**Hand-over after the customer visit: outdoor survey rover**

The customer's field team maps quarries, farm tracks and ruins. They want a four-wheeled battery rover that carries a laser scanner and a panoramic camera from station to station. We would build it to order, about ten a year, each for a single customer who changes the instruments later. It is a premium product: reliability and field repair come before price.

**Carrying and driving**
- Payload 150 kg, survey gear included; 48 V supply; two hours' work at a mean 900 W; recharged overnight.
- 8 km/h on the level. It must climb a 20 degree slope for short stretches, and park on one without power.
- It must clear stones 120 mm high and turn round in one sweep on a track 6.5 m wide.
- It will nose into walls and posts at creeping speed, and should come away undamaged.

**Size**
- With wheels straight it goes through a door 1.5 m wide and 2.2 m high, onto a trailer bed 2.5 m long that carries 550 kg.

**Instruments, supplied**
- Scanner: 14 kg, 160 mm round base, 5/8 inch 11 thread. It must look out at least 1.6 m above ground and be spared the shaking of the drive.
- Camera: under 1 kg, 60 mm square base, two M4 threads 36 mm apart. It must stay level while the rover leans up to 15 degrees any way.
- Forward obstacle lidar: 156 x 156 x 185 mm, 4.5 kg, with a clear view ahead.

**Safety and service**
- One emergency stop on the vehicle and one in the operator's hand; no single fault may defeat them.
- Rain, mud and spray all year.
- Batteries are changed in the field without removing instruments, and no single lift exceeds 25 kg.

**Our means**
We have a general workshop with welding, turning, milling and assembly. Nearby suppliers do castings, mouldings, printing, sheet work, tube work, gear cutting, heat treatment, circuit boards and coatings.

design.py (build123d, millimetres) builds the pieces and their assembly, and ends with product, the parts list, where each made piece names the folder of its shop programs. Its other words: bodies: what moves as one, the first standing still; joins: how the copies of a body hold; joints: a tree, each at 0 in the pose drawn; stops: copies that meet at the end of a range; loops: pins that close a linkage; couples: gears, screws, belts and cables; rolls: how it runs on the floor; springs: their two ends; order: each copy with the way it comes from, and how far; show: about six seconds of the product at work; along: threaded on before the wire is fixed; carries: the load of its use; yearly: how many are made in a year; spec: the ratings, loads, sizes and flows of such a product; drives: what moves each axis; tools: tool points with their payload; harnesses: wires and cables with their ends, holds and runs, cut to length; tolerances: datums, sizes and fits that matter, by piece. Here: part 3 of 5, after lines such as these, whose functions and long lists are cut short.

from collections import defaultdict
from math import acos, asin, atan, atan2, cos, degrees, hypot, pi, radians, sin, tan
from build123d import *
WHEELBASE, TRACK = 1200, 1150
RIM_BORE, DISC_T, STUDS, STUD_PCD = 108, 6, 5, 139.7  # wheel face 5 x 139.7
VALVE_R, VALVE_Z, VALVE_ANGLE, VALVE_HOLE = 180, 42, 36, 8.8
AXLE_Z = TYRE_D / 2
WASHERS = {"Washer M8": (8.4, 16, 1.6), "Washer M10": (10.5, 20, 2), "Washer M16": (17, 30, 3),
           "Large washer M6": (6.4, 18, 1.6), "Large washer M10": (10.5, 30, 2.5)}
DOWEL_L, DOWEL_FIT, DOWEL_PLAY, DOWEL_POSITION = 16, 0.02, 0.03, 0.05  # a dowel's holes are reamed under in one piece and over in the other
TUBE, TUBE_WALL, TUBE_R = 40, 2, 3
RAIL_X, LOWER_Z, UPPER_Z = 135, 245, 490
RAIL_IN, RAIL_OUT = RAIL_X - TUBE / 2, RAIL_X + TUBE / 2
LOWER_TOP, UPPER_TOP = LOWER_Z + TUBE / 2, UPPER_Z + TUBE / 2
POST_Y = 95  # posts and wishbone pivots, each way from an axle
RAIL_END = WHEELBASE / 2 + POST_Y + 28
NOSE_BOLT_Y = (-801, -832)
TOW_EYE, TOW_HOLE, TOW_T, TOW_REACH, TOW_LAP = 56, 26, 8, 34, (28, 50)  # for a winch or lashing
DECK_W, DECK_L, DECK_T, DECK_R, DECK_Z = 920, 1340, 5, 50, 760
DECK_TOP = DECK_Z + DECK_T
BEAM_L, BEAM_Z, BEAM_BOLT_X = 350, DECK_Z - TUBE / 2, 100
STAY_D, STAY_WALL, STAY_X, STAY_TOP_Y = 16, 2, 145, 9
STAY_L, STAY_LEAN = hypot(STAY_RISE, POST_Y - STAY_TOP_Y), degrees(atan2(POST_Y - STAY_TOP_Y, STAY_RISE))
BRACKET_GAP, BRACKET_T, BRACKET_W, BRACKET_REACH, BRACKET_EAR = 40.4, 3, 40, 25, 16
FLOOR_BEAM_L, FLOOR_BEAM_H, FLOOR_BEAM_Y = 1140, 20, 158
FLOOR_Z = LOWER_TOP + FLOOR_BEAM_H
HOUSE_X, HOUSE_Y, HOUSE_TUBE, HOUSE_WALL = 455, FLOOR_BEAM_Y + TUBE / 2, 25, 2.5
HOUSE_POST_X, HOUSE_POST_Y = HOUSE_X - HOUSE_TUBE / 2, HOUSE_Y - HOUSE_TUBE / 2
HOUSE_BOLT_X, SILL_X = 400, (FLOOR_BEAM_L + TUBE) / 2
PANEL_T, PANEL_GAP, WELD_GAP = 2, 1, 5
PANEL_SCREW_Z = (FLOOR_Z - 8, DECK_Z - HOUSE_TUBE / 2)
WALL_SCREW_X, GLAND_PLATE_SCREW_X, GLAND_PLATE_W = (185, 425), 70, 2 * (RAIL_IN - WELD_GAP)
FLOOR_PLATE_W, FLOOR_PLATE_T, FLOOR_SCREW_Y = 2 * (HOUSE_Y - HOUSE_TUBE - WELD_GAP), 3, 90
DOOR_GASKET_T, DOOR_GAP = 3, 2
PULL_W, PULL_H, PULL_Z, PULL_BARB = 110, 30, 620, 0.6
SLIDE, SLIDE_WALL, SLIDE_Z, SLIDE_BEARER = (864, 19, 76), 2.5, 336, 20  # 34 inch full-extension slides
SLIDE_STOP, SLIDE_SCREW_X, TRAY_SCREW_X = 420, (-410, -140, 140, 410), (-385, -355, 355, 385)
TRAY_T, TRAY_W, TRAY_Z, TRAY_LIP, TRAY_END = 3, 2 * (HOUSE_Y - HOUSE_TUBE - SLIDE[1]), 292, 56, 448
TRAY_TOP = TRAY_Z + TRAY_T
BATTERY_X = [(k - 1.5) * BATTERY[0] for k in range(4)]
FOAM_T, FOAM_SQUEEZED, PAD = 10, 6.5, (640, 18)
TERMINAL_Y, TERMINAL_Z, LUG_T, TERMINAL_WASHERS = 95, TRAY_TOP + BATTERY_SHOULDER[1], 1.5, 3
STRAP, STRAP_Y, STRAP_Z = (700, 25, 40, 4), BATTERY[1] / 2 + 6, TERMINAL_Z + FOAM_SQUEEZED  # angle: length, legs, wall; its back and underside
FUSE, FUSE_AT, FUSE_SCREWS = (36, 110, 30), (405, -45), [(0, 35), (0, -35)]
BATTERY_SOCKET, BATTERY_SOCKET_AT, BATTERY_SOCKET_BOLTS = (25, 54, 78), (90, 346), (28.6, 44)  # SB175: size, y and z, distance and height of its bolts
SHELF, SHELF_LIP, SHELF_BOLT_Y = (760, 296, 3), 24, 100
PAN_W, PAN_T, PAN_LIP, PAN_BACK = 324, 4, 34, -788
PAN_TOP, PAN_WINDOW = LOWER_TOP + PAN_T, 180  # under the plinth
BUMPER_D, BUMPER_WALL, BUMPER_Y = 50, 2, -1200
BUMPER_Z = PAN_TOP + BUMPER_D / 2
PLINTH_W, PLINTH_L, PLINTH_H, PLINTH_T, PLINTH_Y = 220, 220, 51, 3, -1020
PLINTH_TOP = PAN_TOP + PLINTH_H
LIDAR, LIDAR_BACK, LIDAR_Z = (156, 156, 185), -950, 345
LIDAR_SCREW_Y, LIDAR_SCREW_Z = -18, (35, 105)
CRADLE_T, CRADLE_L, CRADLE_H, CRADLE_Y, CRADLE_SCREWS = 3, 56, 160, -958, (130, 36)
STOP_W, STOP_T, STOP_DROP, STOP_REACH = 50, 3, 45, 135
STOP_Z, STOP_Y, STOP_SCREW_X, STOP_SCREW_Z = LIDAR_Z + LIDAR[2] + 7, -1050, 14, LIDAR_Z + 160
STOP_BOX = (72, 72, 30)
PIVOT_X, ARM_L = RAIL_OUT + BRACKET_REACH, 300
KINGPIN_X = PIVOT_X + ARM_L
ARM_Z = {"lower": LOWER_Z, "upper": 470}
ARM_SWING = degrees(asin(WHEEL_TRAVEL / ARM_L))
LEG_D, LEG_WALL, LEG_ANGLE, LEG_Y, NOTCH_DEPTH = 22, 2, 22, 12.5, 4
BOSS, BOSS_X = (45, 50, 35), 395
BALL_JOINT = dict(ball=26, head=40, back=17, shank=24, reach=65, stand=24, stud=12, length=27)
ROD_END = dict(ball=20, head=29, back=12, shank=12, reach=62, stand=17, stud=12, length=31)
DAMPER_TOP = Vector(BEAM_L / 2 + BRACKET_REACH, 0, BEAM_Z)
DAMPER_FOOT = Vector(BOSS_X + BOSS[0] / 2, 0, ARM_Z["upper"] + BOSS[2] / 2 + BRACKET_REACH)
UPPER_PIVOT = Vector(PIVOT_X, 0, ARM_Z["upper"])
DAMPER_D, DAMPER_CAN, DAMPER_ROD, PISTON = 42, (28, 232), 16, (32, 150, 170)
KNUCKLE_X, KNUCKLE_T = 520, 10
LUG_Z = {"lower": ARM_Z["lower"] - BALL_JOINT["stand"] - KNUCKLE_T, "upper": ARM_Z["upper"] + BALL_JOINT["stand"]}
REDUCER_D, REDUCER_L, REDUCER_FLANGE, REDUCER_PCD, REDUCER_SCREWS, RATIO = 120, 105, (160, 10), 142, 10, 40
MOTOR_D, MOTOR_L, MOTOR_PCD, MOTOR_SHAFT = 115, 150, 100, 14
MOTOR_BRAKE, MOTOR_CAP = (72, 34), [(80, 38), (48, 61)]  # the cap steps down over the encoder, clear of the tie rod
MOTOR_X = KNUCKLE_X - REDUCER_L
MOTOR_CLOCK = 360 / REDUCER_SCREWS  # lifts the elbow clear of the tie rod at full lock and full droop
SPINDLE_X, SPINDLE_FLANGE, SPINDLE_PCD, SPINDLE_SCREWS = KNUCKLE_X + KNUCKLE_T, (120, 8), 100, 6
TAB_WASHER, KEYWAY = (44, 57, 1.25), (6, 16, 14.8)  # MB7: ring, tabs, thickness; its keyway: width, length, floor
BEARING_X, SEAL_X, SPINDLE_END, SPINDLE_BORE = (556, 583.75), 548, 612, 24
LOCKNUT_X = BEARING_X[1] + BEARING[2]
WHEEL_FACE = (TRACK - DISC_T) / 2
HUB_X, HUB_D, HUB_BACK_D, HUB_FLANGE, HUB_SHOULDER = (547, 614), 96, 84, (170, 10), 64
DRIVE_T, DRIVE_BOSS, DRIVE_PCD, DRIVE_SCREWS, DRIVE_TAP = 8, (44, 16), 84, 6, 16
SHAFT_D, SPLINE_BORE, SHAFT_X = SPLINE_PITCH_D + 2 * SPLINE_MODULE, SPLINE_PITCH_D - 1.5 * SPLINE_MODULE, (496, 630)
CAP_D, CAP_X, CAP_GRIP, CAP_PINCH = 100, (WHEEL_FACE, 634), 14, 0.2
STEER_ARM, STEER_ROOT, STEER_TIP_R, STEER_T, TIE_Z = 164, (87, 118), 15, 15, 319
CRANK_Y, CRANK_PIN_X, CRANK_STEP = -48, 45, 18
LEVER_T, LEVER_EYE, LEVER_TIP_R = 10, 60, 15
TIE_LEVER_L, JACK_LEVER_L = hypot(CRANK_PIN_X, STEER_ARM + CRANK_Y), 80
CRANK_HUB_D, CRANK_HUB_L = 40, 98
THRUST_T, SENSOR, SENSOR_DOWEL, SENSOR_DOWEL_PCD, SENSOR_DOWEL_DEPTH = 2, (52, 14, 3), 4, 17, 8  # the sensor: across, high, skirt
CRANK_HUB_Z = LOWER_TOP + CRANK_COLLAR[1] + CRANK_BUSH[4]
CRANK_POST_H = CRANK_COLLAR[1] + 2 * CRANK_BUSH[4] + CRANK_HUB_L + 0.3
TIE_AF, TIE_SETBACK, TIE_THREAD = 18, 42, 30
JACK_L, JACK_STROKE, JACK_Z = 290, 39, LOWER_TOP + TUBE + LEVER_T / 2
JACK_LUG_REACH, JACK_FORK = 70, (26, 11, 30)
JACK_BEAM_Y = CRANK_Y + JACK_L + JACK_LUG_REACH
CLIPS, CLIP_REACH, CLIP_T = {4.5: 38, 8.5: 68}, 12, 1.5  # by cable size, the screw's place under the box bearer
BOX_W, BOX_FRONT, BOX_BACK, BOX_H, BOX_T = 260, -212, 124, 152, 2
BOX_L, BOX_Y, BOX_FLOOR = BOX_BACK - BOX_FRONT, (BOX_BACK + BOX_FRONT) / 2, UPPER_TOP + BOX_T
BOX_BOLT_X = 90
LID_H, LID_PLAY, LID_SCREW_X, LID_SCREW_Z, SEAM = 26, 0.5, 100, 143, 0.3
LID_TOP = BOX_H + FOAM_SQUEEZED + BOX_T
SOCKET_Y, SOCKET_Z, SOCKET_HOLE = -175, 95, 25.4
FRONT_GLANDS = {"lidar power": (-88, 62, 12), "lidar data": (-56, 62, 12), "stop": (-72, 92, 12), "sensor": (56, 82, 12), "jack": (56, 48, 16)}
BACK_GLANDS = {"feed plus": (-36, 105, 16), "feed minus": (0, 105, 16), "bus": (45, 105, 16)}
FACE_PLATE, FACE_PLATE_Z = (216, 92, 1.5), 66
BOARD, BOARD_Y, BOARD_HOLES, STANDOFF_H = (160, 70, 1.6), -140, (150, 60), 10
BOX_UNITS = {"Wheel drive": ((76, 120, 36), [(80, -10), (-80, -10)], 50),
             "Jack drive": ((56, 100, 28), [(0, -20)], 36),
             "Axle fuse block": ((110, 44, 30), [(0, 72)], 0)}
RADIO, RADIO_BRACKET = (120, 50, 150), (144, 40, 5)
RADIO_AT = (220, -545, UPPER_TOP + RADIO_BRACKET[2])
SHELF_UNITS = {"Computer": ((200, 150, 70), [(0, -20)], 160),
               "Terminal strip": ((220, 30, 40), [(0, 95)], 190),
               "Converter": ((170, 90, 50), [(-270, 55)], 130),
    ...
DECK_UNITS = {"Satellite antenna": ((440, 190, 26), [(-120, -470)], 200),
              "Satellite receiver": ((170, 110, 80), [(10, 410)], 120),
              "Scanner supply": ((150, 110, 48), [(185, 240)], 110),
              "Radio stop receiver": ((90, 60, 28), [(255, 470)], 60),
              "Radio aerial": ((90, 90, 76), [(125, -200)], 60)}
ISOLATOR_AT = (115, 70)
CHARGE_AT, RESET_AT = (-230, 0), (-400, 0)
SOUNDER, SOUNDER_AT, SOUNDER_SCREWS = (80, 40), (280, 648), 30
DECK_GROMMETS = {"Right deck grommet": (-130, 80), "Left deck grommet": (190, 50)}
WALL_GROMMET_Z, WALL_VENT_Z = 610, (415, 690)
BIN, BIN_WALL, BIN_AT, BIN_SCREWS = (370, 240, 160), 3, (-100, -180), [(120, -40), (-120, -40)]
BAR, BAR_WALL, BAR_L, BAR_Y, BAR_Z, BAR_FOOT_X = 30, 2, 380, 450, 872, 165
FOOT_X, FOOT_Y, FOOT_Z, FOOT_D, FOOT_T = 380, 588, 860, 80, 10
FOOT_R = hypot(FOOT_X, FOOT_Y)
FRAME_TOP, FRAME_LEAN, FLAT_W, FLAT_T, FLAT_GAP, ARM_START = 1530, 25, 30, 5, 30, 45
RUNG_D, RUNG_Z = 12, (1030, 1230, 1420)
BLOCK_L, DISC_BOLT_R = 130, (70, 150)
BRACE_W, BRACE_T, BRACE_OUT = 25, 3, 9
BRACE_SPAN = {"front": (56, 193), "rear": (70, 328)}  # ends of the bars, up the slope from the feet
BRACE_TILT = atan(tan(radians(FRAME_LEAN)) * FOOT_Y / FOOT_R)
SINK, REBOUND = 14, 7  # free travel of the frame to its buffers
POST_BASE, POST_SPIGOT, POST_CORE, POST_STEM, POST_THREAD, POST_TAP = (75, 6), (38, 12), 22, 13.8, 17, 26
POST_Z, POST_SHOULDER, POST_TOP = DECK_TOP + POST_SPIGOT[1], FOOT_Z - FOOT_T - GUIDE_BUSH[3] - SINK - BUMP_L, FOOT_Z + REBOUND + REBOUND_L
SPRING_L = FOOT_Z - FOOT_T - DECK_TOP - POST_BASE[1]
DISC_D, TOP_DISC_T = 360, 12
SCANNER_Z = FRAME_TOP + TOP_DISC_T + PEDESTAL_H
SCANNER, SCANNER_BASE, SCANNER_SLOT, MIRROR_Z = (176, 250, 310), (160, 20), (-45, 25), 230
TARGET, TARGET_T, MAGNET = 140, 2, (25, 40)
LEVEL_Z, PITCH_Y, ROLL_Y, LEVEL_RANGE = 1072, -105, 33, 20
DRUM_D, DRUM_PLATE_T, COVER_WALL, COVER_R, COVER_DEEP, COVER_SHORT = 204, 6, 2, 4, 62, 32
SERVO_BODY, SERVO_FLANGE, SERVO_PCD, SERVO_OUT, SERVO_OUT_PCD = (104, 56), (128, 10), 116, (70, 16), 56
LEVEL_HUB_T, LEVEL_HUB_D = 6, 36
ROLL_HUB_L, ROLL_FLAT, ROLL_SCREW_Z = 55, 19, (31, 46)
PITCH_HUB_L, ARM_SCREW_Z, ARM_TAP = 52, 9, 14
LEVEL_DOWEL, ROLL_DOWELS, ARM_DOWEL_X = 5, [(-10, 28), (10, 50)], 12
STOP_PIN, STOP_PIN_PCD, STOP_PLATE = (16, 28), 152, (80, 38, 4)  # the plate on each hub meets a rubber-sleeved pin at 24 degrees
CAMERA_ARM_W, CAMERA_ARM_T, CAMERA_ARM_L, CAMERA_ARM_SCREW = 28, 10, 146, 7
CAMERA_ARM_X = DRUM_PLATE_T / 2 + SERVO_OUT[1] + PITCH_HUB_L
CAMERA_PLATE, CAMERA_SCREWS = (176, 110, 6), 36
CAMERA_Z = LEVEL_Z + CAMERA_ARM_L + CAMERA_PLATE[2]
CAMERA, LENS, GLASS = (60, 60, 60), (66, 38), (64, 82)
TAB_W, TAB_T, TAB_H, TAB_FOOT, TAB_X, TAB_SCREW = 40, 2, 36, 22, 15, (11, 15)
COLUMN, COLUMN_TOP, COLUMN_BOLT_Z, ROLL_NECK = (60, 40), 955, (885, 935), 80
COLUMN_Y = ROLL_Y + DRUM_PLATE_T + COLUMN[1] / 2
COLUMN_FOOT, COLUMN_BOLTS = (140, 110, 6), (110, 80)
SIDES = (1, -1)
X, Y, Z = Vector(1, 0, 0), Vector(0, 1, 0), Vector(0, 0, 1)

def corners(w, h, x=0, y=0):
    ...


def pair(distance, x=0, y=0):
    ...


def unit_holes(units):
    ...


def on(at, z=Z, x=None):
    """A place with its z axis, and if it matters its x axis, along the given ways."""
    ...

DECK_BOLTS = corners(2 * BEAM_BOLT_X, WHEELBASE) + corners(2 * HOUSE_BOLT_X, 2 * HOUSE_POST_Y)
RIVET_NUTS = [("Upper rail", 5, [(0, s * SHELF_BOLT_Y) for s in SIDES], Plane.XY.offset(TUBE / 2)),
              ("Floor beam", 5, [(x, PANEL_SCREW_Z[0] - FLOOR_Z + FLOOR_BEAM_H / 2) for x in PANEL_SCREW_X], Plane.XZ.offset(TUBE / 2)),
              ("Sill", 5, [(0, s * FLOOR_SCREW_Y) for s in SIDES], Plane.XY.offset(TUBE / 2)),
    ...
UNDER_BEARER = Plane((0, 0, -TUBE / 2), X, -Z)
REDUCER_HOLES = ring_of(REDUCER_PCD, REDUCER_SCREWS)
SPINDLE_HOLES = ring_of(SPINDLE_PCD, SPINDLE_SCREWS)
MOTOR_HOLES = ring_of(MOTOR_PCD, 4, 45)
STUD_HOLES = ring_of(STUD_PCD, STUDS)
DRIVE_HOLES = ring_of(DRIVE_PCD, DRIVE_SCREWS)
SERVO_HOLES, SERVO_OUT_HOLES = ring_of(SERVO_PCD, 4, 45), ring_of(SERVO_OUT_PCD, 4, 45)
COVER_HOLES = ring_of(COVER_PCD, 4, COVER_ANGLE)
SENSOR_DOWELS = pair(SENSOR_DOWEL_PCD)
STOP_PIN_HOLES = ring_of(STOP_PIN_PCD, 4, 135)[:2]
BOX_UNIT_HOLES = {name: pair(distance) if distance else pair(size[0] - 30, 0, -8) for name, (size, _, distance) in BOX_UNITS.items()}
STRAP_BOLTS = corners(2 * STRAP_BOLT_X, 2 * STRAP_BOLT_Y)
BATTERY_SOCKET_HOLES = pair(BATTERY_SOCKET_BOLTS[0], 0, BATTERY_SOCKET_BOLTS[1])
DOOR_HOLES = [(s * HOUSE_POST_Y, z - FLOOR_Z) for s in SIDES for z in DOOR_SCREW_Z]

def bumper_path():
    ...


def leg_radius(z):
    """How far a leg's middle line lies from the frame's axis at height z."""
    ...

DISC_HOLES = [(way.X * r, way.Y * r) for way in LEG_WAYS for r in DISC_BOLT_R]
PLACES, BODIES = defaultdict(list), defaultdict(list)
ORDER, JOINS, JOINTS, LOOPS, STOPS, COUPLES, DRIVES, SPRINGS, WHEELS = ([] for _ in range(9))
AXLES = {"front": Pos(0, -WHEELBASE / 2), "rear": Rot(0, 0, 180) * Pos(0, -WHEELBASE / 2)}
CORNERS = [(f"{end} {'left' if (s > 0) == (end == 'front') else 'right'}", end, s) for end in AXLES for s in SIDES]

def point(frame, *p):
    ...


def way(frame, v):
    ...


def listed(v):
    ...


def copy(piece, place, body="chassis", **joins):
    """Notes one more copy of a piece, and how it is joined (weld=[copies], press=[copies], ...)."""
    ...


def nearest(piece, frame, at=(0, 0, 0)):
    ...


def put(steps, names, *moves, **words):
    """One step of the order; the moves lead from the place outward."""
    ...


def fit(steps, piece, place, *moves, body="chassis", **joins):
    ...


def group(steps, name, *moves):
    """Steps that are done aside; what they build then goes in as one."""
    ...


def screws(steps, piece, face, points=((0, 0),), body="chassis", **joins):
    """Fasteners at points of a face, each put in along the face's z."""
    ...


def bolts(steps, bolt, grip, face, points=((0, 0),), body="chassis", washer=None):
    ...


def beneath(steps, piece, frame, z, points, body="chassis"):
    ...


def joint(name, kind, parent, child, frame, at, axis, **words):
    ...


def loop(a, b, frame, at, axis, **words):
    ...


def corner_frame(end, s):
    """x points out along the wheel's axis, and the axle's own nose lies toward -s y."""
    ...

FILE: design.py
def weld_chassis():
    """MIG welded in a jig, with the seams of the crush sleeves dressed flush; the rivet nuts are set after coating."""
    lower = {1: fit(ORDER, "Lower rail", Pos(RAIL_X, 0, LOWER_Z))}
    tubes = [fit(ORDER, "Crank tube", axle * Pos(0, CRANK_Y, LOWER_Z), Z * 60, weld=[lower[1]]) for axle in AXLES.values()]
    lower[-1] = fit(ORDER, "Lower rail", Pos(-RAIL_X, 0, LOWER_Z), -X * 60, weld=tubes)
    both = list(lower.values())
    for s, rail in lower.items():
        put(ORDER, [copy("Crush sleeve", Pos(s * RAIL_X, y, LOWER_TOP - TUBE + TUBE_WALL), weld=[rail]) for y in NOSE_BOLT_Y], Z * 60)
        fit(ORDER, "Tow eye", Pos(s * RAIL_X, RAIL_END + TOW_REACH, LOWER_TOP - TUBE - TOW_T), -Z * 60, weld=[rail])
    floor = {s: fit(ORDER, "Floor beam", Rot(0, 0, 90 + 90 * s) * Pos(0, -FLOOR_BEAM_Y, FLOOR_Z - FLOOR_BEAM_H / 2), Z * 60, weld=both) for s in SIDES}
    for s in SIDES:
        fit(ORDER, "Sill", Pos(s * SILL_X, 0, FLOOR_Z - TUBE / 2), X * s * 60, weld=floor.values())
    posts = defaultdict(list)
    for axle, tube in zip(AXLES.values(), tubes):
        fit(ORDER, "Crank post", axle * Pos(0, CRANK_Y, LOWER_TOP), Z * 100, weld=[tube])
        beam = fit(ORDER, "Jack beam", axle * Pos(0, JACK_BEAM_Y, LOWER_TOP + TUBE / 2), Z * 300, weld=both)
        fit(ORDER, "Jack lug", axle * on((JACK_LEVER_L, CRANK_Y + JACK_L, LOWER_TOP + TUBE), Z, -Y), Z * 300, weld=[beam])
        for x, y in corners(2 * RAIL_X, 2 * POST_Y):
            place = axle * Pos(x, y, LOWER_TOP)
            side = 1 if place.position.X > 0 else -1
            posts[side].append(fit(ORDER, "Post", place, Z * 300, weld=[lower[side]]))
    upper, seams = {}, defaultdict(list)
    for s, side in zip(SIDES, ("left", "right")):
        aside = group(ORDER, f"{side} upper rail", Z * 300)
        upper[s] = fit(aside, "Upper rail", Pos(s * RAIL_X, 0, UPPER_Z), weld=posts[s])
        for t in SIDES:
            place = on((s * RAIL_X, t * (HOUSE_Y - PANEL_T / 2), UPPER_Z), Y * -s, X * s)
            seams[t].append(fit(aside, "Seam plate", place, Y * t * 600, weld=[upper[s], floor[t]]))
    for end, axle in AXLES.items():
        for s in SIDES:
            fit(ORDER, "Box bearer", axle * Pos(0, s * POST_Y, UPPER_Z), Z * 300, weld=upper.values())
        stays = []
        for s in SIDES:
            c = corner_frame(end, s)
            side = round(way(c, X).X)
            for t in SIDES:
                for rail, z in zip((lower, upper), ARM_Z.values()):
                    fit(ORDER, "Pivot bracket", c * on((RAIL_OUT, t * POST_Y, z), X, Z), way(c, X) * 500, weld=[rail[side]])
                stays.append(fit(ORDER, "Tower stay", c * Pos(STAY_X, t * POST_Y, UPPER_TOP) * Rot(0, 0, 90 + 90 * t) * Rot(-STAY_LEAN, 0, 0), Z * 300, weld=[upper[side]]))
        beam = fit(ORDER, "Tower beam", axle * Pos(0, 0, BEAM_Z), Z * 60, weld=stays)
        for s in SIDES:
            c = corner_frame(end, s)
            fit(ORDER, "Pivot bracket", c * on((BEAM_L / 2, 0, BEAM_Z), X, Z), way(c, X) * 500, weld=[beam])
    fit(ORDER, "Radio shelf", Pos(*RADIO_AT[:2], UPPER_TOP), X * 600, weld=[upper[1]])
    beams = []
    for t in SIDES:
        legs = [fit(ORDER, "Housing post", on((s * HOUSE_POST_X, t * HOUSE_POST_Y, FLOOR_Z), Z, X * s), Z * 500, weld=[floor[t]]) for s in SIDES]
        fit(ORDER, "Slide bearer", Rot(0, 0, 90 - 90 * t) * Pos(0, HOUSE_Y - HOUSE_TUBE + SLIDE_BEARER / 2, SLIDE_Z), Y * -t * 40, X * 1100, weld=legs)
        beams.append(fit(ORDER, "Housing beam", Rot(0, 0, 90 + 90 * t) * Pos(0, -HOUSE_POST_Y, DECK_Z - HOUSE_TUBE / 2), Z * 60, weld=legs + seams[t]))
    put(ORDER, [copy("Door lintel", Pos(s * HOUSE_POST_X, 0, DECK_Z - HOUSE_TUBE / 2), weld=beams) for s in SIDES], Z * 60)
    for piece, d, points, face in RIVET_NUTS:
        for k, place in enumerate(PLACES[piece], 1):
            screws(ORDER, f"Rivet nut M{d}", place * face.location, points, crimp=[f"{piece}-{k}"])


def clip_seat(end, d):
    return AXLES[end] * Pos(CLIPS[d], -POST_Y, UPPER_Z) * UNDER_BEARER.location


def fit_clips(end):
    for d in CLIPS:
        seat = clip_seat(end, d)
        screws(ORDER, "Rivet nut M5", seat, crimp=[nearest("Box bearer", seat)])
        screws(ORDER, f"Cable clip {d}", seat)
        screws(ORDER, "Button screw M5x16, nylon patch", seat * Pos(0, 0, CLIP_T))


def fit_steering(end):
    axle, crank = AXLES[end], f"{end} crank"
    pivot = axle * Pos(0, CRANK_Y)
    steps = group(ORDER, crank, Z * (CRANK_HUB_L + 6), way(axle, -X) * 48, -Z * 15, way(axle, -Y) * 400)
    hub = fit(steps, "Crank hub", pivot * Pos(0, 0, CRANK_HUB_Z), body=crank)
    fit(steps, "Jack lever", pivot * Pos(0, 0, JACK_Z - LEVER_T / 2), Z * 100, body=crank, weld=[hub])
    for s in SIDES:
        place = pivot * on((0, 0, TIE_Z + s * (CRANK_STEP + ROD_END["stand"])), Z * s, (-s * CRANK_PIN_X, -STEER_ARM - CRANK_Y, 0))
        fit(steps, "Tie lever", place, Z * s * 60, body=crank, weld=[hub])
    for s in SIDES:
        fit(steps, "Crank bush", pivot * on((0, 0, CRANK_HUB_Z + CRANK_HUB_L * (1 + s) / 2), Z * s), Z * s * 40, body=crank, press=[hub])
    fit(steps, "Sensor magnet", pivot * Pos(0, 0, CRANK_HUB_Z + CRANK_HUB_L - 4), Z * 30, body=crank, glue=[hub])
    top = pivot * Pos(0, 0, LOWER_TOP + CRANK_POST_H)
    put(ORDER, [copy("Dowel 4x16", top * Pos(*p, -SENSOR_DOWEL_DEPTH), press=[nearest("Crank post", pivot)]) for p in SENSOR_DOWELS], Z * 400)
    fit(ORDER, "Thrust washer", top, Z * 15, way(axle, -Y) * 400)
    fit(ORDER, "Steering encoder", top * Pos(0, 0, THRUST_T), Z * 15, way(axle, -Y) * 400)
    screws(ORDER, "Cap screw M8x30, thread lock", top * Pos(0, 0, THRUST_T + SENSOR[1]))
    joint(crank, "hinge", "chassis", crank, pivot, (0, 0, TIE_Z), Z)

    case, ram = f"{end} jack", f"{end} jack rod"
    jack = pivot * on((JACK_LEVER_L, JACK_L, JACK_Z), -Y)
    unit = [copy("Steering jack", jack, case), copy("Steering jack rod", jack, ram)]
    put(ORDER, unit, way(axle, (-8, 40, 0)), Z * 68, way(axle, Y) * 160, Z * 200, turn={"at": listed(point(jack, 0, 0, JACK_L)), "axis": [0, 0, 1], "angle": 12})
    for y, body in ((JACK_L, case), (0, ram)):
        head = pivot * Pos(JACK_LEVER_L, y, JACK_Z + JACK_FORK[0] / 2)
        fit(ORDER, "Clevis pin", head, Z * 40, body=body)
        fit(ORDER, "E-clip", head * Pos(0, 0, -JACK_FORK[0] - 1.225), way(axle, -X) * 20, body=body)
    joint(f"{end} jack swing", "hinge", "chassis", case, jack, (0, 0, 0), Y)
    joint(f"{end} steering", "slide", case, ram, jack, (0, 0, JACK_L / 2), Z, range=[-JACK_STROKE, JACK_STROKE])
    loop(ram, crank, jack, (0, 0, JACK_L), Y)
    DRIVES.append({"joint": f"{end} steering", "by": unit, "rated": 3500, "peak": 5000, "speed": 35, "brake": True})

def fit_tie_rod(name, end, s):
    """Fits the inner ball joint, and gives the steps that follow once all four are on their cranks."""
    axle, body, along = AXLES[end], f"{name} tie rod", X * s
    inner, outer = (Vector(s * x, -STEER_ARM, TIE_Z + s * CRANK_STEP) for x in (-CRANK_PIN_X, KINGPIN_X))
    end_at = lambda piece, ball, up, out, holder: [copy(piece, axle * on(ball, up, out), body), copy(f"{piece} stud", axle * on(ball, up), holder)]
    put(ORDER, end_at("Left-hand rod end", inner, Z * s, -along, f"{end} crank"), Z * -s * (ROD_END["length"] + 1), way(axle, -Y) * 200,
        turn={"at": listed(point(axle, inner)), "axis": [0, 0, 1], "angle": -80 * s})
    screws(ORDER, "Lock nut M12", axle * on(inner + Z * s * (ROD_END["stand"] + LEVER_T), Z * s), body=f"{end} crank")
    later = []
    fit(later, "Left-hand thin nut M12", axle * on(inner + along * TIE_SETBACK, -along), way(axle, along) * 60, body=body)
    fit(later, "Tie rod", axle * on(inner + along * TIE_SETBACK, along), way(axle, along) * 650, body=body)
    steps = group(later, f"{name} rod end", way(axle, along) * 200)
    put(steps, end_at("Rod end", outer, Z * -s, along, f"{name} knuckle"))
    fit(steps, "Thin nut M12", axle * on(outer - along * TIE_SETBACK, along), way(axle, -along) * 40, body=body)
    joint(body, "ball", f"{end} crank", body, axle, inner, along)
    loop(body, f"{name} knuckle", axle, outer, Z, type="ball")
    return later


def press_bush(steps, place, eye, body, fork_body):
    put(steps, [copy("Pivot bush", place, body, press=[eye]), copy("Pivot bush core", place, fork_body)], way(place, Z) * 50)


def build_wishbone(corner_steps, name, c, level):
    body, up = f"{name} {level} wishbone", Z * (1 if level == "upper" else -1)
    arm, out = c * Pos(0, 0, ARM_Z[level]), way(c, X)
    steps = group(corner_steps, body, -up * 30, -out * 100)
    boss = fit(steps, "Wishbone boss", arm * Pos(BOSS_X, 0), body=body)
    sleeves = {}
    for s in SIDES:
        leg = fit(steps, "Wishbone leg", arm * Rot(90 - 90 * s, 0, 0) * Pos(BOSS_X, LEG_Y) * Rot(0, 0, -LEG_ANGLE), -out * 300, body=body, weld=[boss])
        sleeves[s] = fit(steps, "Wishbone sleeve", arm * on((PIVOT_X, s * POST_Y, 0), Y * s), -out * 50, body=body, weld=[leg])
    if level == "upper":
        fit(steps, "Pivot bracket", c * Pos(DAMPER_FOOT - Z * BRACKET_REACH), Z * 30, body=body, weld=[boss])
    for s, sleeve in sleeves.items():
        press_bush(steps, arm * on((PIVOT_X, s * POST_Y, 0), Y * s), sleeve, body, "chassis")
    ball = arm * on((KINGPIN_X, 0, 0), up)
    aside = group(steps, f"{name} {level} ball joint", out * 60)
    put(aside, [copy("Ball joint", ball, body), copy("Ball joint stud", ball, f"{name} knuckle")])
    fit(aside, "Thin nut M24x1.5", arm * on((BOSS_X + BOSS[0], 0, 0), X), -out * 60, body=body)
    screws(corner_steps, "Lock nut M12", ball * Pos(0, 0, BALL_JOINT["stand"] + KNUCKLE_T), body=f"{name} knuckle")


def fit_corner(name, end, s):
    c = corner_frame(end, s)
    out, knuckle, wheel, rotor = way(c, X), f"{name} knuckle", f"{name} wheel", f"{name} rotor"
    station = lambda x, facing=1: c * on((x, 0, AXLE_Z), X * facing)
    steps = group(ORDER, f"{name} corner", Z * -s * (ROD_END["length"] + 0.5), out * 500)
    plate = fit(steps, "Knuckle plate", station(KNUCKLE_X), body=knuckle)
    for z in LUG_Z.values():
        fit(steps, "Knuckle lug", c * on((KINGPIN_X, 0, z), Z, -X), -out * 80, body=knuckle, weld=[plate])
    fit(steps, "Steering arm", c * on((KINGPIN_X, 0, TIE_Z + s * (CRANK_STEP - ROD_END["stand"] - STEER_T / 2)), Z * s, -X), -out * 80, body=knuckle, weld=[plate])
    for level in ARM_Z:
        build_wishbone(steps, name, c, level)
    clock = Rot(0, 0, 90 + (90 - MOTOR_CLOCK) * s)
    # Spindle and reducer are bedded on the plate in flange sealant, which is left out
    fit(steps, "Spindle", station(SPINDLE_X), out * 30, body=knuckle)
    screws(steps, "Cap screw M8x16, thread lock", station(SPINDLE_X + SPINDLE_FLANGE[1]), SPINDLE_HOLES, knuckle)
    reducer = station(KNUCKLE_X)
    _, carrier, sun = put(steps, [copy("Reducer case", reducer * clock, knuckle), copy("Reducer carrier", reducer, wheel),
                                  copy("Reducer sun", reducer * clock, rotor)], -out * 400)
    screws(steps, "Cap screw M8x20, thread lock", station(KNUCKLE_X - REDUCER_FLANGE[1], -1), REDUCER_HOLES, knuckle)
    motor, back = station(MOTOR_X) * clock, c * on((MOTOR_X - MOTOR_L, 0, AXLE_Z), -X, Z.rotate(Axis.X, -s * MOTOR_CLOCK))
    unit = [copy("Wheel motor stator", motor, knuckle), copy("Wheel motor rotor", motor, rotor), copy("Wheel brake", back, knuckle),
            copy("Wheel encoder", back * Pos(0, 0, MOTOR_BRAKE[1]), knuckle), copy("Wheel motor cap", back, knuckle),
            copy("Brake release lever", back, knuckle)]
    put(steps, unit, -out * 320)
    beneath(steps, "Motor tie bolt M6x160", motor, -MOTOR_L, MOTOR_HOLES, knuckle)

    aside = group(steps, f"{name} hub", out * 80)
    hub = fit(aside, "Hub", station(WHEEL_FACE), body=wheel)
    screws(aside, "Wheel stud M12x30", station(WHEEL_FACE - HUB_FLANGE[1], -1), STUD_HOLES, wheel, press=[hub])
    for place in (station(BEARING_X[0]), station(LOCKNUT_X, -1)):
        put(aside, [copy("Hub bearing cup", place, wheel, press=[hub]), copy("Hub bearing cone", place, knuckle)], way(place, -Z) * 40)
    fit(aside, "Hub seal", station(SEAL_X), -out * 20, body=wheel, press=[hub])
    fit(steps, "Tab washer", station(LOCKNUT_X), out * 30, body=knuckle)
    fit(steps, "Hub locknut", station(LOCKNUT_X + TAB_WASHER[2]), out * 30, body=knuckle)
    fit(steps, "Half shaft", station(SHAFT_X[0]), out * 130, body=wheel)
    fit(steps, "Drive flange", station(HUB_X[1]), out * 30, body=wheel)
    screws(steps, "Cap screw M6x20, thread lock", station(HUB_X[1] + DRIVE_T), DRIVE_HOLES, wheel)
    fit(steps, "Hub cap", station(CAP_X[0]), out * 110, body=wheel, press=[hub])

    screws(ORDER, "Lock nut M12", c * on((KINGPIN_X, -s * STEER_ARM, TIE_Z + s * (CRANK_STEP - ROD_END["stand"] - STEER_T)), Z * -s), body=knuckle)
    grip = BRACKET_GAP + 2 * BRACKET_T
    for t in SIDES:
        bolts(ORDER, "Bolt M12x65", grip, c * on((PIVOT_X, t * (POST_Y + grip / 2), 0), Y * t, Z), [(z, 0) for z in ARM_Z.values()])
    lower, upper, can, ram = f"{name} lower wishbone", f"{name} upper wishbone", f"{name} damper", f"{name} damper rod"
    down = (DAMPER_FOOT - DAMPER_TOP).normalized()
    damper, eyes = c * on(DAMPER_TOP, down, Y.cross(down)), ((DAMPER_TOP, can, "chassis"), (DAMPER_FOOT, ram, upper))
    aside = group(ORDER, can, (out + Z) * 300)
    strut = put(aside, [copy("Spring damper", damper, can), copy("Spring damper rod", damper, ram)])
    for half, (eye, own, body) in zip(strut, eyes):
        press_bush(aside, c * on(eye, Y), half, own, body)
        bolts(ORDER, "Bolt M12x65", grip, c * on(eye - Y * s * grip / 2, Y * -s), body=body)

    # The strut holds the ride height by its gas spring, not by friction
    joint(f"{name} suspension", "hinge", "chassis", lower, c, (PIVOT_X, 0, ARM_Z["lower"]), -Y, range=[-ARM_SWING, ARM_SWING], holds_by=strut)
    joint(upper, "hinge", "chassis", upper, c, UPPER_PIVOT, -Y)
    joint(f"{name} kingpin", "ball", lower, knuckle, c, (KINGPIN_X, 0, ARM_Z["lower"]), Z)
    loop(upper, knuckle, c, (KINGPIN_X, 0, ARM_Z["upper"]), Z, type="ball")
    joint(f"{name} damper swing", "hinge", "chassis", can, c, DAMPER_TOP, Y)
    joint(f"{name} damper stroke", "slide", can, ram, damper, (0, 0, PISTON[2]), Z)
    loop(ram, upper, c, DAMPER_FOOT, Y)
    joint(wheel, "hinge", knuckle, wheel, c, (TRACK / 2, 0, AXLE_Z), X * out.X)
    joint(rotor, "hinge", knuckle, rotor, c, (MOTOR_X - MOTOR_L / 2, 0, AXLE_Z), X * out.X)
    STOPS.extend({"joint": f"{name} suspension", "at": t * ARM_SWING, "between": strut} for t in SIDES)
    COUPLES.append({"follows": rotor, "drive": wheel, "ratio": RATIO, "between": [sun, carrier], "unit": True})
    DRIVES.append({"joint": wheel, "by": unit[:2], "rated": 100, "peak": 200, "speed": 450, "brake": True})


def fit_wheel(name, end, s):
    c, body = corner_frame(end, s), f"{name} wheel"
    out, middle = way(c, X), c * on((TRACK / 2, 0, AXLE_Z), X) * Rot(0, 0, 0 if end == "front" else -360 / STUDS)
    steps = group(ORDER, body, out * 200)
    rim = fit(steps, "Rim", middle, body=body)
    fit(steps, "Valve", middle * Rot(0, 0, VALVE_ANGLE) * Pos(VALVE_R, 0, VALVE_Z), out * 60, body=body, press=[rim])
    WHEELS.append([body, put(steps, copy("Tyre", middle, body, press=[rim]), out * 220)])
    screws(ORDER, "Wheel nut", middle * Pos(0, 0, DISC_T / 2), STUD_HOLES, body)


def mount_units(steps, units, z, t, screw):
    for piece, (_, places, _) in units.items():
        put(steps, [copy(piece, Pos(*at, z + t)) for at in places], Z * 200)
    beneath(steps, screw, Pos(), z, unit_holes(units))


def fit_drawer():
    fit(ORDER, "Floor plate", Pos(0, 0, FLOOR_Z), X * 1250)
    screws(ORDER, "Button screw M5x16, nylon patch", Pos(0, 0, FLOOR_Z + FLOOR_PLATE_T), corners(2 * SILL_X, 2 * FLOOR_SCREW_Y))
    side = lambda s, y: on((0, s * y, SLIDE_Z), Y * -s)
    for s in SIDES:
        slide = on((0, s * (TRAY_W + SLIDE[1]) / 2, SLIDE_Z), Z * -s)
        put(ORDER, [copy(f"Slide {member} member", slide) for member in ("outer", "middle", "inner")], X * 1100)
        screws(ORDER, "Button screw M6x16, nylon patch", side(s, TRAY_W / 2 + SLIDE[1] - SLIDE_WALL), [(x, 0) for x in SLIDE_SCREW_X])
    steps = group(ORDER, "battery drawer", X * 1100)
    drawer = fit(steps, "Battery tray", Pos(0, 0, TRAY_Z))
    put(steps, [copy("Clinch stud M6", Pos(*p, TRAY_Z), press=[drawer]) for p in STRAP_BOLTS], -Z * 25)
    put(steps, [copy("Strap pillar", Pos(*p, TRAY_TOP)) for p in STRAP_BOLTS], Z * 150)
    fit(steps, "Main fuse", Pos(*FUSE_AT, TRAY_TOP), Z * 200)
    beneath(steps, "Button screw M4x10, nylon patch", Pos(*FUSE_AT), TRAY_Z, FUSE_SCREWS)
    front = on((TRAY_END, *BATTERY_SOCKET_AT), X)
    fit(steps, "Battery socket", Pos(TRAY_END - TRAY_T - BATTERY_SOCKET[0] / 2, *BATTERY_SOCKET_AT), Z * 150)
    bolts(steps, "Bolt M6x40", TRAY_T + BATTERY_SOCKET[0], front, BATTERY_SOCKET_HOLES)
    for k, x in enumerate(BATTERY_X):
        fit(steps, "Battery", Pos(x, 0, TRAY_TOP) * Rot(0, 0, 180 * (k % 2)), Z * 200)
    for s, end in zip(SIDES, AXLES):
        aside = group(steps, f"{end} battery strap", Z * 60)
        strap = fit(aside, "Battery strap", on((0, -s * STRAP_Y, STRAP_Z + STRAP[3]), -Z, X * -s))
        fit(aside, "Battery pad", Pos(0, -s * (STRAP_Y - STRAP[1] + PAD[1] / 2), STRAP_Z - FOAM_T), -Z * 60, glue=[strap])
    screws(steps, "Bolt M6x30, nylon patch", Pos(0, 0, STRAP_Z + STRAP[3]), STRAP_BOLTS)
    poles = [on((x, s * TERMINAL_Y, TERMINAL_Z), Z, X * s * (-1) ** k) for k, x in enumerate(BATTERY_X) for s in SIDES]
    heads = put(steps, [copy("Terminal bolt", pole * Pos(0, 0, LUG_T)) for pole in poles], Z * 40)
    put(steps, [copy("Terminal boot", pole, press=[head]) for pole, head in zip(poles, heads)], Z * 40)
    for s in SIDES:
        put(ORDER, [copy("Button screw M6x10, nylon patch", side(s, TRAY_W / 2 - TRAY_T) * Pos(x, 0)) for x in TRAY_SCREW_X], Y * -s * 35)


def fit_power():
    steps = group(ORDER, "power shelf", Z * 10, X * 1000)
    fit(steps, "Power shelf", Pos(0, 0, UPPER_TOP))
    mount_units(steps, SHELF_UNITS, UPPER_TOP, SHELF[2], "Button screw M4x10, nylon patch")
    screws(ORDER, "Button screw M5x16, nylon patch", Pos(0, 0, UPPER_TOP + SHELF[2]), corners(2 * RAIL_X, 2 * SHELF_BOLT_Y))


def gland_place(name):
    """A gland's seat in its axle's frame, z pointing out of the box."""
    x, z, _ = (FRONT_GLANDS | BACK_GLANDS)[name]
    return on((x, BOX_FRONT - FACE_PLATE[2], UPPER_TOP + z), -Y) if name in FRONT_GLANDS else on((x, BOX_BACK, UPPER_TOP + z), Y)


def fit_axle_box(end):
    axle = AXLES[end]
    steps = group(ORDER, f"{end} box", Z * 8, way(axle, -Y) * 500)
    box = fit(steps, "Axle box", axle * Pos(0, BOX_Y, UPPER_TOP))
    for y, inward in ((BOX_FRONT + BOX_T, Y), (BOX_BACK - BOX_T, -Y)):
        screws(steps, "Clinch nut M4", axle * on((0, y, UPPER_TOP + LID_SCREW_Z), inward), pair(2 * LID_SCREW_X), press=[box])
    board = axle * Pos(0, BOARD_Y, UPPER_TOP)
    put(steps, [copy("Standoff", board * Pos(*p), press=[box]) for p in corners(*BOARD_HOLES)], -Z * 20)
    fit(steps, "Box face plate", axle * on((0, BOX_FRONT, UPPER_TOP), -Y), way(axle, -Y) * 20, glue=[box])
    for name, (_, _, thread) in (FRONT_GLANDS | BACK_GLANDS).items():
        seat = axle * gland_place(name)
        unused = end == "rear" and name in ("lidar power", "lidar data", "stop")
        screws(steps, "Blanking plug" if unused else f"Gland M{thread}", seat)
        screws(steps, f"Gland nut M{thread}", seat * on((0, 0, -BOX_T - FACE_PLATE[2] * (name in FRONT_GLANDS)), -Z))
    for s in SIDES:
        seat = axle * on((s * BOX_W / 2, SOCKET_Y, UPPER_TOP + SOCKET_Z), X * s)
        screws(steps, "Motor socket", seat)
        screws(steps, "Gland nut M25", seat * on((0, 0, -BOX_T), -Z))
        screws(ORDER, "Motor plug", seat * Pos(0, 0, 12))
    for piece, (_, places, _) in BOX_UNITS.items():
        for at in places:
            fit(steps, piece, axle * Pos(*at, BOX_FLOOR), Z * 170)
            beneath(steps, "Button screw M4x10, nylon patch", axle * Pos(*at), UPPER_TOP, BOX_UNIT_HOLES[piece])
    fit(steps, "Axle board", board * Pos(0, 0, STANDOFF_H), Z * 170)
    screws(steps, "Cap screw M3x6, nylon patch", board * Pos(0, 0, STANDOFF_H + BOARD[2]), corners(*BOARD_HOLES))
    screws(ORDER, "Button screw M6x16, nylon patch", axle * Pos(0, 0, BOX_FLOOR), corners(2 * BOX_BOLT_X, 2 * POST_Y))


def close_axle_box(end):
    axle = AXLES[end]
    top = axle * on((0, BOX_Y, UPPER_TOP + LID_TOP), -Z)
    steps = group(ORDER, f"{end} lid", Z * 25, way(axle, -Y) * 700)
    lid = fit(steps, "Axle box lid", top)
    fit(steps, "Lid gasket", top * Pos(0, 0, BOX_T), -Z * 40, glue=[lid])
    for y, outward in ((BOX_FRONT, -Y), (BOX_BACK, Y)):
        screws(ORDER, "Button screw M4x8, nylon patch", axle * on((0, y, UPPER_TOP + LID_SCREW_Z), outward) * Pos(0, 0, BOX_T + LID_PLAY), pair(2 * LID_SCREW_X))


def fit_nose():
    points = [(s * RAIL_X, y) for s in SIDES for y in NOSE_BOLT_Y]
    steps = group(ORDER, "nose", -Y * 200)
    pan = fit(steps, "Nose pan", Pos(0, PAN_BACK, LOWER_TOP))
    plinth = fit(steps, "Lidar plinth", on((0, PLINTH_Y, PLINTH_TOP), -Z, -X), Z * 60, weld=[pan])
    bumper = fit(steps, "Bumper", Pos(0, BUMPER_Y, BUMPER_Z), Z * 80, weld=[pan])
    screws(steps, "Rivet nut M6", Pos(0, CRADLE_Y, PLINTH_TOP), corners(*CRADLE_SCREWS), crimp=[plinth])
    path = bumper_path()
    for u, s in ((0, -1), (1, 1)):
        screws(steps, "Bumper plug", Pos(0, BUMPER_Y, BUMPER_Z) * on(path @ u, (path % u) * s, Z), press=[bumper])
    bolts(ORDER, "Bolt M10x60", PAN_T + TUBE, Pos(0, 0, PAN_TOP), points)


def fit_lidar():
    cradle = Pos(0, CRADLE_Y, PLINTH_TOP)
    fit(ORDER, "Lidar cradle", cradle, Z * 450)
    screws(ORDER, "Button screw M6x16, nylon patch", cradle * Pos(0, 0, CRADLE_T), corners(*CRADLE_SCREWS))
    lidar = Pos(0, LIDAR_BACK, LIDAR_Z)
    steps = group(ORDER, "lidar", -Y * 300)
    put(steps, [copy("Lidar", lidar), copy("Lidar window", lidar)])
    aside = group(steps, "stop button", Z * 80)
    fit(aside, "Stop bracket", Pos(0, LIDAR_BACK, STOP_Z))
    put(aside, [copy("Stop button box", Pos(0, STOP_Y, STOP_Z)), copy("Emergency stop button", Pos(0, STOP_Y, STOP_Z + STOP_BOX[2]))], Z * 30)
    beneath(aside, "Button screw M4x10, nylon patch", Pos(0, STOP_Y), STOP_Z - STOP_T, pair(2 * STOP_SCREW_X))
    screws(steps, "Button screw M6x12, nylon patch", on((0, LIDAR_BACK + STOP_T, STOP_SCREW_Z), Y), pair(2 * STOP_SCREW_X))
    for s in SIDES:
        screws(ORDER, "Button screw M6x12, nylon patch", lidar * on((s * (LIDAR[0] / 2 + CRADLE_T), LIDAR_SCREW_Y, 0), X * s, Z), [(z, 0) for z in LIDAR_SCREW_Z])
    fit(ORDER, "Radio", Pos(*RADIO_AT), Z * 300)
    beneath(ORDER, "Button screw M4x12, nylon patch", Pos(*RADIO_AT[:2]), UPPER_TOP, pair(RADIO[0] / 2))


def fit_deck():
    steps = group(ORDER, "deck", Z * 80)
    deck = fit(steps, "Deck", Pos(0, 0, DECK_Z))
    mount_units(steps, DECK_UNITS, DECK_Z, DECK_T, "Button screw M4x12, nylon patch")
    fit(steps, "Battery isolator", Pos(*ISOLATOR_AT, DECK_Z), -Z * 60)
    screws(steps, "Gland nut M25", Pos(*ISOLATOR_AT, DECK_TOP))
    screws(steps, "Charge socket", Pos(*CHARGE_AT, DECK_TOP))
    fit(steps, "Reset button", Pos(*RESET_AT, DECK_TOP), Z * 120)
    beneath(steps, "Gland nut M25", Pos(), DECK_Z, [CHARGE_AT, RESET_AT])
    screws(steps, "Entry gland", Pos(0, 0, DECK_TOP), DECK_GROMMETS.values())
    beneath(steps, "Gland nut M50", Pos(), DECK_Z, DECK_GROMMETS.values())
    beneath(steps, "Warning sounder", Pos(), DECK_Z, [SOUNDER_AT])
    screws(steps, "Button screw M4x12, nylon patch", Pos(*SOUNDER_AT, DECK_TOP), pair(SOUNDER_SCREWS))
    feet = corners(2 * FOOT_X, 2 * FOOT_Y)
    put(steps, [copy("Spring seat", Pos(*p, DECK_TOP)) for p in feet], Z * 100)
    put(steps, [copy("Spring post", Pos(*p, POST_Z)) for p in feet], Z * 100)
    beneath(steps, "Large washer M10", Pos(), DECK_Z, feet)
    beneath(steps, "Bolt M10x35, nylon patch", Pos(), DECK_Z - WASHERS["Large washer M10"][2], feet)
    fit(steps, "Bin", Pos(*BIN_AT, DECK_TOP), Z * 150)
    screws(steps, "Large washer M6", Pos(*BIN_AT, DECK_TOP + BIN_WALL), BIN_SCREWS)
    grip = DECK_T + BIN_WALL + WASHERS["Large washer M6"][2]
    bolts(steps, "Bolt M6x20", grip, Pos(*BIN_AT, DECK_Z + grip), BIN_SCREWS)
    studs = pair(2 * BAR_FOOT_X)
    put(steps, [copy("Bar foot", Pos(x, BAR_Y, DECK_TOP)) for x, _ in studs], Z * 200)
    beneath(steps, "Cap screw M6x16, nylon patch", Pos(0, BAR_Y), DECK_Z, studs)
    put(steps, [copy("Thin nut M10", on((x, BAR_Y, BAR_Z - BAR / 2), -Z)) for x, _ in studs], Z * 100)
    bar = Pos(0, BAR_Y, BAR_Z)
    aside = group(steps, "compass bar", Z * 100)
    tube = fit(aside, "Compass bar", bar)
    put(aside, [copy("Bar sleeve", bar * Pos(*p, BAR_WALL - BAR / 2), weld=[tube]) for p in studs], Z * 60)
    for s in SIDES:
        screws(aside, "Bar cap", bar * on((s * BAR_L / 2, 0, 0), X * s), press=[tube])
    fit(aside, "Compass", bar * Pos(-BAR, 0, BAR / 2), Z * 20)
    beneath(aside, "Button screw M4x8, nylon patch", bar, BAR / 2 - BAR_WALL, pair(CAMERA_SCREWS, -BAR))
    screws(steps, "Lock nut M10", bar * Pos(0, 0, BAR / 2), studs)
    aside = group(steps, "column", Z * 200)
    foot = fit(aside, "Column foot", Pos(0, COLUMN_Y, DECK_TOP))
    top = Pos(0, COLUMN_Y, DECK_TOP + COLUMN_FOOT[2])
    column = fit(aside, "Column", top, Z * 20, weld=[foot])
    put(aside, [copy("Crush sleeve", on((0, COLUMN_Y - COLUMN[1] / 2 + TUBE_WALL, z), Y), weld=[column]) for z in COLUMN_BOLT_Z], Y * 100)
    bolts(steps, "Bolt M8x25", COLUMN_FOOT[2] + DECK_T, top, corners(*COLUMN_BOLTS))
    screws(ORDER, "Lashing eye M8x20, nylon patch", Pos(0, 0, DECK_TOP), DECK_BOLTS)


def fit_servo(steps, name, seat, hub, fixed, moving):
    """A levelling actuator on the face of its drum plate, with its hub and end stops."""
    unit = put(steps, [copy("Levelling actuator", seat, fixed), copy("Levelling actuator output", seat, moving)], way(seat, Z) * 90)
    screws(steps, "Cap screw M5x16, thread lock", seat * Pos(0, 0, SERVO_FLANGE[1]), SERVO_HOLES, fixed)
    fit(steps, hub, seat * Pos(0, 0, SERVO_OUT[1]), way(seat, Z) * 30, body=moving)
    flange = seat * Pos(0, 0, SERVO_OUT[1] + LEVEL_HUB_T)
    fit(steps, "Stop plate", flange, way(seat, Z) * 70, body=moving)
    screws(steps, "Button screw M5x20, thread lock", flange * Pos(0, 0, STOP_PLATE[2]), SERVO_OUT_HOLES, moving)
    screws(steps, "Buffer pin", seat, STOP_PIN_HOLES, fixed)
    joint(name, "hinge", fixed, moving, seat, (0, 0, 0), Z, range=[-LEVEL_RANGE, LEVEL_RANGE])
    DRIVES.append({"joint": name, "by": unit, "rated": 24, "peak": 57, "speed": 60, "brake": False})


def fit_cover(steps, seat, depth, body):
    screws(steps, f"Hex pillar {depth - COVER_WALL}", seat, COVER_HOLES, body)
    fit(steps, "Drum cover" if depth == COVER_DEEP else "Short drum cover", seat, way(seat, Z) * 90, body=body)
    screws(steps, "Button screw M4x8, nylon patch", seat * Pos(0, 0, depth), COVER_HOLES, body)


def fit_leveller():
    roll, pitch = "roll drum", "camera carrier"
    steps = group(ORDER, "levelling unit", Z * 120)
    front, back = on((0, ROLL_Y, LEVEL_Z), -Y), on((0, ROLL_Y + DRUM_PLATE_T, LEVEL_Z), Y, -X)
    fit(steps, "Roll plate", front * Pos(0, 0, -DRUM_PLATE_T))
    fit_servo(steps, "levelling roll", front, "Roll hub", "chassis", roll)
    fit_cover(steps, front, COVER_SHORT, "chassis")
    fit_cover(steps, back, COVER_DEEP, "chassis")
    left, right = on((DRUM_PLATE_T / 2, PITCH_Y, LEVEL_Z), X), on((-DRUM_PLATE_T / 2, PITCH_Y, LEVEL_Z), -X)
    pins = [on((DRUM_PLATE_T / 2, ROLL_Y - SERVO_OUT[1] - z, LEVEL_Z + y), -X) for y, z in ROLL_DOWELS]
    put(steps, [copy("Dowel 5x16", pin * Pos(0, 0, DRUM_PLATE_T - DOWEL_L), roll, press=["Roll hub-1"]) for pin in pins], -X * 120)
    fit(steps, "Pitch plate", left * Pos(0, 0, -DRUM_PLATE_T), -X * 120, body=roll)
    screws(steps, "Cap screw M6x16, nylon patch", right, [(ROLL_Y - SERVO_OUT[1] - z - PITCH_Y, 0) for z in ROLL_SCREW_Z], roll)
    fit_servo(steps, "levelling pitch", left, "Pitch hub", roll, pitch)
    fit_cover(steps, left * Rot(0, 0, 90), COVER_DEEP, roll)
    fit_cover(steps, right * Rot(0, 0, 180), COVER_DEEP, roll)
    arm = on((CAMERA_ARM_X, PITCH_Y, LEVEL_Z), X)
    put(steps, [copy("Dowel 5x16", arm * Pos(*p, -DOWEL_L / 2), pitch, press=["Pitch hub-1"]) for p in pair(2 * ARM_DOWEL_X)], X * 50)
    fit(steps, "Camera arm", arm, X * 50, body=pitch)
    screws(steps, "Cap screw M6x20, thread lock", arm * Pos(0, 0, CAMERA_ARM_T), [(0, s * ARM_SCREW_Z) for s in SIDES], pitch)
    top = Pos(0, PITCH_Y, CAMERA_Z)
    aside = group(steps, "camera", Z * 30)
    fit(aside, "Camera plate", top * Pos(0, 0, -CAMERA_PLATE[2]), body=pitch)
    lens = top * Pos(0, 0, CAMERA[2] + LENS[1])
    put(aside, [copy("Panoramic camera", top, pitch), copy("Camera window", lens, pitch), copy("Camera mirror", lens * Pos(0, 0, GLASS[1]), pitch)], Z * 30)
    beneath(aside, "Button screw M4x12, nylon patch", top, -CAMERA_PLATE[2], pair(CAMERA_SCREWS), pitch)
    edge = top * Pos(TAB_X, -CAMERA_PLATE[1] / 2)
    fit(aside, "Target tab", edge, -Y * 40, body=pitch)
    screws(aside, "Button screw M4x8, nylon patch", edge * Pos(0, TAB_SCREW[1], TAB_T), pair(2 * TAB_SCREW[0]), pitch)
    screws(steps, "Cap screw M5x16, thread lock", top, [(CAMERA_ARM_X + CAMERA_ARM_T / 2, s * CAMERA_ARM_SCREW) for s in SIDES], pitch)
    bolts(ORDER, "Bolt M8x60", DRUM_PLATE_T + COLUMN[1], on((0, ROLL_Y, 0), -Y), [(0, z) for z in COLUMN_BOLT_Z], washer="Washer M8")


def brace_plane(end):
    """The sloping plane of a trestle's two legs: x across, y up the slope, z outward."""
    return Rot(0, 0, 180 * (end == "rear")) * on((0, -FOOT_Y, FOOT_Z), (0, -cos(BRACE_TILT), sin(BRACE_TILT)))


def fit_frame():
    body, feet = "scanner frame", corners(2 * FOOT_X, 2 * FOOT_Y)
    seat = DECK_TOP + POST_BASE[1]
    buffers = lambda piece, z: put(ORDER, [copy(piece, Pos(*p, z), press=[nearest("Spring post", Pos(*p))]) for p in feet], Z * 90)
    buffers("Bump buffer", POST_SHOULDER)
    for p in feet:
        spring = fit(ORDER, "Frame spring", Pos(*p, seat), Z * 700)
        SPRINGS.append({"copy": spring, "from": ["chassis", [*p, seat]], "to": [body, [*p, seat + SPRING_L]]})
    for end, t in zip(AXLES, SIDES):
        steps, inner_bars = group(ORDER, f"{end} trestle", Z * 45, Y * -t * 1200), []
        slope = brace_plane(end) * Pos(0, sum(BRACE_SPAN[end]) / 2, BRACE_OUT)
        for s in SIDES:
            leg = on((s * FOOT_X, -t * FOOT_Y, FOOT_Z), Z, (s * FOOT_X, -t * FOOT_Y, 0))
            aside = group(steps, f"{end} leg {SIDES.index(s) + 1}", *([X * s * 400] if inner_bars else []))
            foot = fit(aside, "Leg foot", leg * Pos(0, 0, -FOOT_T), body=body)
            bar = lambda side: leg * on((0, side * (FLAT_GAP + FLAT_T) / 2 + FLAT_T / 2, 0), -Y)
            first = fit(aside, "Leg bar", bar(s * t), Z * 30, body=body, weld=[foot])
            across = way(leg, Y) * -s * t * 80
            ties = [fit(aside, "Leg rung", leg * on((leg_radius(z) - FOOT_R, 0, z - FOOT_Z), Y), across, body=body, weld=[first]) for z in RUNG_Z]
            ties.append(fit(aside, "Leg block", leg * Pos(ARM_START - FOOT_R, 0, FRAME_TOP - FLAT_W / 2 - FOOT_Z), across, body=body, weld=[first]))
            inner_bars.append(fit(aside, "Leg bar", bar(-s * t), across, body=body, weld=[foot, *ties]))
            sleeves = [leg * Pos(r - FOOT_R, 0, FRAME_TOP - FLAT_W + TUBE_WALL - FOOT_Z) for r in DISC_BOLT_R]
            put(aside, [copy("Short crush sleeve", place, body, weld=[ties[-1]]) for place in sleeves], Z * 60)
            if s > 0:
                braces = [fit(steps, f"{end.title()} {layer} brace", slope * Pos(0, 0, k * BRACE_T), way(slope, Z) * 200, body=body, weld=inner_bars)
                          for k, layer in enumerate(("inner", "outer"))]
        JOINS.extend([b, inner_bars[1], "weld"] for b in braces)
        soles = [Pos(s * FOOT_X, -t * FOOT_Y, FOOT_Z - FOOT_T) for s in SIDES]
        put(steps, [copy("Guide bush", sole, body, press=[nearest("Leg foot", sole)]) for sole in soles], -Z * 30)
        bolts(steps, "Bolt M6x16", 2 * BRACE_T, slope * Pos(0, 0, 2 * BRACE_T), body=body)
    buffers("Rebound buffer", FOOT_Z + REBOUND)
    screws(ORDER, "Washer M10", Pos(0, 0, POST_TOP), feet)
    screws(ORDER, "Lock nut M10", Pos(0, 0, POST_TOP + WASHERS["Washer M10"][2]), feet)
    steps = group(ORDER, "scanner", Z * 60)
    fit(steps, "Top disc", Pos(0, 0, FRAME_TOP), body=body)
    fit(steps, "Pedestal", Pos(0, 0, FRAME_TOP + TOP_DISC_T), Z * 20, body=body)
    head = Pos(0, 0, SCANNER_Z + SCANNER_BASE[1] + 1)
    mirror_at = head * on((0, SCANNER_SLOT[1], MIRROR_Z), -Y)
    unit = put(steps, [copy("Scanner base", Pos(0, 0, SCANNER_Z), body), copy("Scanner head", head, "scanner head"), copy("Scanner mirror", mirror_at, "scanner mirror"),
                       copy("Scanner display", head * on((0, 3 - SCANNER[1] / 2, 72), -Y), "scanner head")], Z * 20)
    screws(steps, "Washer M16", on((0, 0, FRAME_TOP), -Z), body=body)
    fit(steps, "Centre screw", on((0, 0, FRAME_TOP - WASHERS["Washer M16"][2]), -Z), -Z * 120, body=body)
    beneath(ORDER, "Bolt M8x40, thread lock", Pos(), FRAME_TOP - FLAT_W, DISC_HOLES, body)
    # The frame floats on its springs between the buffers, which damp it with the bushes' friction; its slight rocking is left out
    joint("frame float", "slide", "chassis", body, Pos(), (FOOT_X, -FOOT_Y, FOOT_Z - FOOT_T / 2), Z, range=[-SINK, REBOUND])
    STOPS.extend([{"joint": "frame float", "at": REBOUND, "between": ["Leg foot-1", "Rebound buffer-2"]},
                  {"joint": "frame float", "at": -SINK, "between": ["Guide bush-1", "Bump buffer-2"]}])
    joint("scanner head", "hinge", body, "scanner head", head, (0, 0, 20), Z, range=[-180, 180])
    joint("scanner mirror", "hinge", "scanner head", "scanner mirror", mirror_at, (0, 0, -30), Z)
    DRIVES.append({"joint": "scanner head", "by": unit[:2], "rated": 2, "peak": 4, "speed": 30, "brake": False})
    DRIVES.append({"joint": "scanner mirror", "by": unit[1:3], "rated": 0.05, "peak": 0.15, "speed": 18000, "brake": False})

def close_housing():
    # Walls, gland plates, floor and deck are bedded on the frame in butyl sealant, which is left out
    for s in SIDES:
        wall = on((0, s * HOUSE_Y, FLOOR_Z), Y * s, X * -s)
        outside = wall * Pos(0, 0, PANEL_T)
        for t, place in ((1, wall), (-1, outside * Rot(0, 180, 0))):
            fit(ORDER, "Housing wall", place, way(wall, X) * t * 520)
            screws(ORDER, "Button screw M5x16, nylon patch", outside, [(t * x, z - FLOOR_Z) for x in WALL_SCREW_X for z in PANEL_SCREW_Z])
    for s, side in zip(SIDES, ("left", "right")):
        place = on((s * (HOUSE_X + DOOR_GAP), 0, FLOOR_Z), X * s, Y * s)
        steps = group(ORDER, f"{side} door", X * s * 40, (X * s + Z) * 150)
        door = fit(steps, "Housing door", place)
        fit(steps, "Door gasket", place * Pos(0, 0, -DOOR_GASKET_T), X * -s * 20, glue=[door])
        screws(steps, "Door pull", place * Pos(0, PULL_Z - FLOOR_Z, PANEL_T), snap=[door])
        screws(ORDER, "Button screw M5x16, nylon patch", place * Pos(0, 0, PANEL_T), DOOR_HOLES)


def fit_gland_plates():
    for s, end in zip(SIDES, ("rear", "front")):
        wall = on((0, s * HOUSE_Y, FLOOR_Z), Y * s, X * -s)
        steps, vents = group(ORDER, f"{end} gland plate", Y * s * 15, Z * 500), [(0, z - FLOOR_Z) for z in WALL_VENT_Z]
        entry = [(0, WALL_GROMMET_Z - FLOOR_Z)]
        fit(steps, "Gland plate", wall)
        screws(steps, "Entry gland", wall * Pos(0, 0, PANEL_T), entry)
        screws(steps, "Hooded vent", wall * Pos(0, 0, PANEL_T), vents)
        beneath(steps, "Gland nut M50", wall, 0, entry + vents)
        screws(ORDER, "Button screw M5x16, nylon patch", wall * Pos(0, 0, PANEL_T), [(t * GLAND_PLATE_SCREW_X, z - FLOOR_Z) for t in SIDES for z in PANEL_SCREW_Z])


def fit_grommets():
    """The cables were threaded through cap and gland; now the grommets go round them, and the caps are screwed down."""
    walls = [("Wall grommet", axle * on((0, WHEELBASE / 2 - HOUSE_Y - PANEL_T, WALL_GROMMET_Z), -Y)) for axle in AXLES.values()]
    for piece, seat in walls + [(piece, Pos(*at, DECK_TOP)) for piece, at in DECK_GROMMETS.items()]:
        screws(ORDER, piece, seat)
        screws(ORDER, "Entry cap", seat)


def set_targets():
    """Each target is bonded to a magnet base: two on the front cross, one in front of the camera."""
    low, high = BRACE_SPAN["front"]
    cross = brace_plane("front") * Pos(0, (low + high) / 2, BRACE_OUT + 2 * BRACE_T)
    fall = (high - low) / (2 * FOOT_X - 100)
    tab = on((TAB_X, PITCH_Y - CAMERA_PLATE[1] / 2, CAMERA_Z + 20), -Y)
    seats = [(cross * Pos(-255, 255 * fall), (-12, -52), -25, "Front outer brace-1", "scanner frame"),
             (cross * Pos(280, -280 * fall), (7, 32), 45, "Front outer brace-1", "scanner frame"),
             (tab, (0, -5), -22, "Target tab-1", "camera carrier")]
    for k, (seat, shift, turn, steel, body) in enumerate(seats):
        steps = group(ORDER, f"target {k + 1}", way(seat, Z) * 200)
        base = fit(steps, "Magnet base", seat, body=body, magnet=[steel])
        fit(steps, "Target", seat * Pos(*shift, MAGNET[1]) * Rot(0, 0, turn), way(seat, Z) * 20, body=body, glue=[base])


def build():
    weld_chassis()
    for end in AXLES:
        fit_steering(end)
        fit_clips(end)
    for steps in [fit_tie_rod(*corner) for corner in CORNERS]:
        ORDER.extend(steps)
    fit_drawer()
    fit_power()
    fit_gland_plates()
    fit_nose()
    for end in AXLES:
        fit_axle_box(end)
    fit_lidar()
    for corner in CORNERS:
        fit_corner(*corner)
    for end in AXLES:
        close_axle_box(end)
    fit_deck()
    fit_leveller()
    fit_frame()
    fit_grommets()
    close_housing()
    for corner in CORNERS:
        fit_wheel(*corner)
    set_targets()


build()

# ======================================================================== wiring
# 48 V, 129 A: batteries > 150 A main fuse > drawer plug > isolator > two contactors in series > distribution block (70 A an axle) > each axle's
#   fuse block > two wheel drives (40 A fuses; 25 A, limited to 44 A for 200 N m) and the jack drive (15 A fuse; 10 A) > motor cables and jack cable.
# Charging, 20 A: socket > 25 A fuse on the FUSED+ stud > main fuse > batteries.
# 24 V, 16 A: 15 A fuse on the ON+ stud > converter > terminal strip, whose fuses feed the safety relay with both coils and the radio stop (2 A),
#   each bus cable with its axle board and the lidar (3 A), the brakes (SAFE24, 3 A), the computer (4 A), the scanner supply (5 A)
#   and the levelling actuators (LEVEL24, 7.5 A). The computer's PoE port feeds the radio, and one of its outputs the warning sounder.
# 5 V: each axle board > wheel and steering encoders; the computer's USB > camera, satellite receiver, compass.
# Stop: two pulsed channels run from the safety relay (TEST) through the button (STOP) and the radio stop in series, and back (LOOP). Either one
#   drops both contactors, SAFE24 and LEVEL24; STOPPED tells the computer. The relay closes again only when the reset button is pressed,
#   and only if both contactors' mirror contacts (MIRROR) show them open.
STOP_CHAIN, LIDAR_LINE = ["TEST_A", "STOP_A", "TEST_B", "STOP_B"], ["LIDAR_TX", "LIDAR_RX", "GND"]
AXLE_BUS = ["+24V", "GND", "CANH", "CANL", "SAFE24"]
BUS = AXLE_BUS + LIDAR_LINE[::-1] + STOP_CHAIN
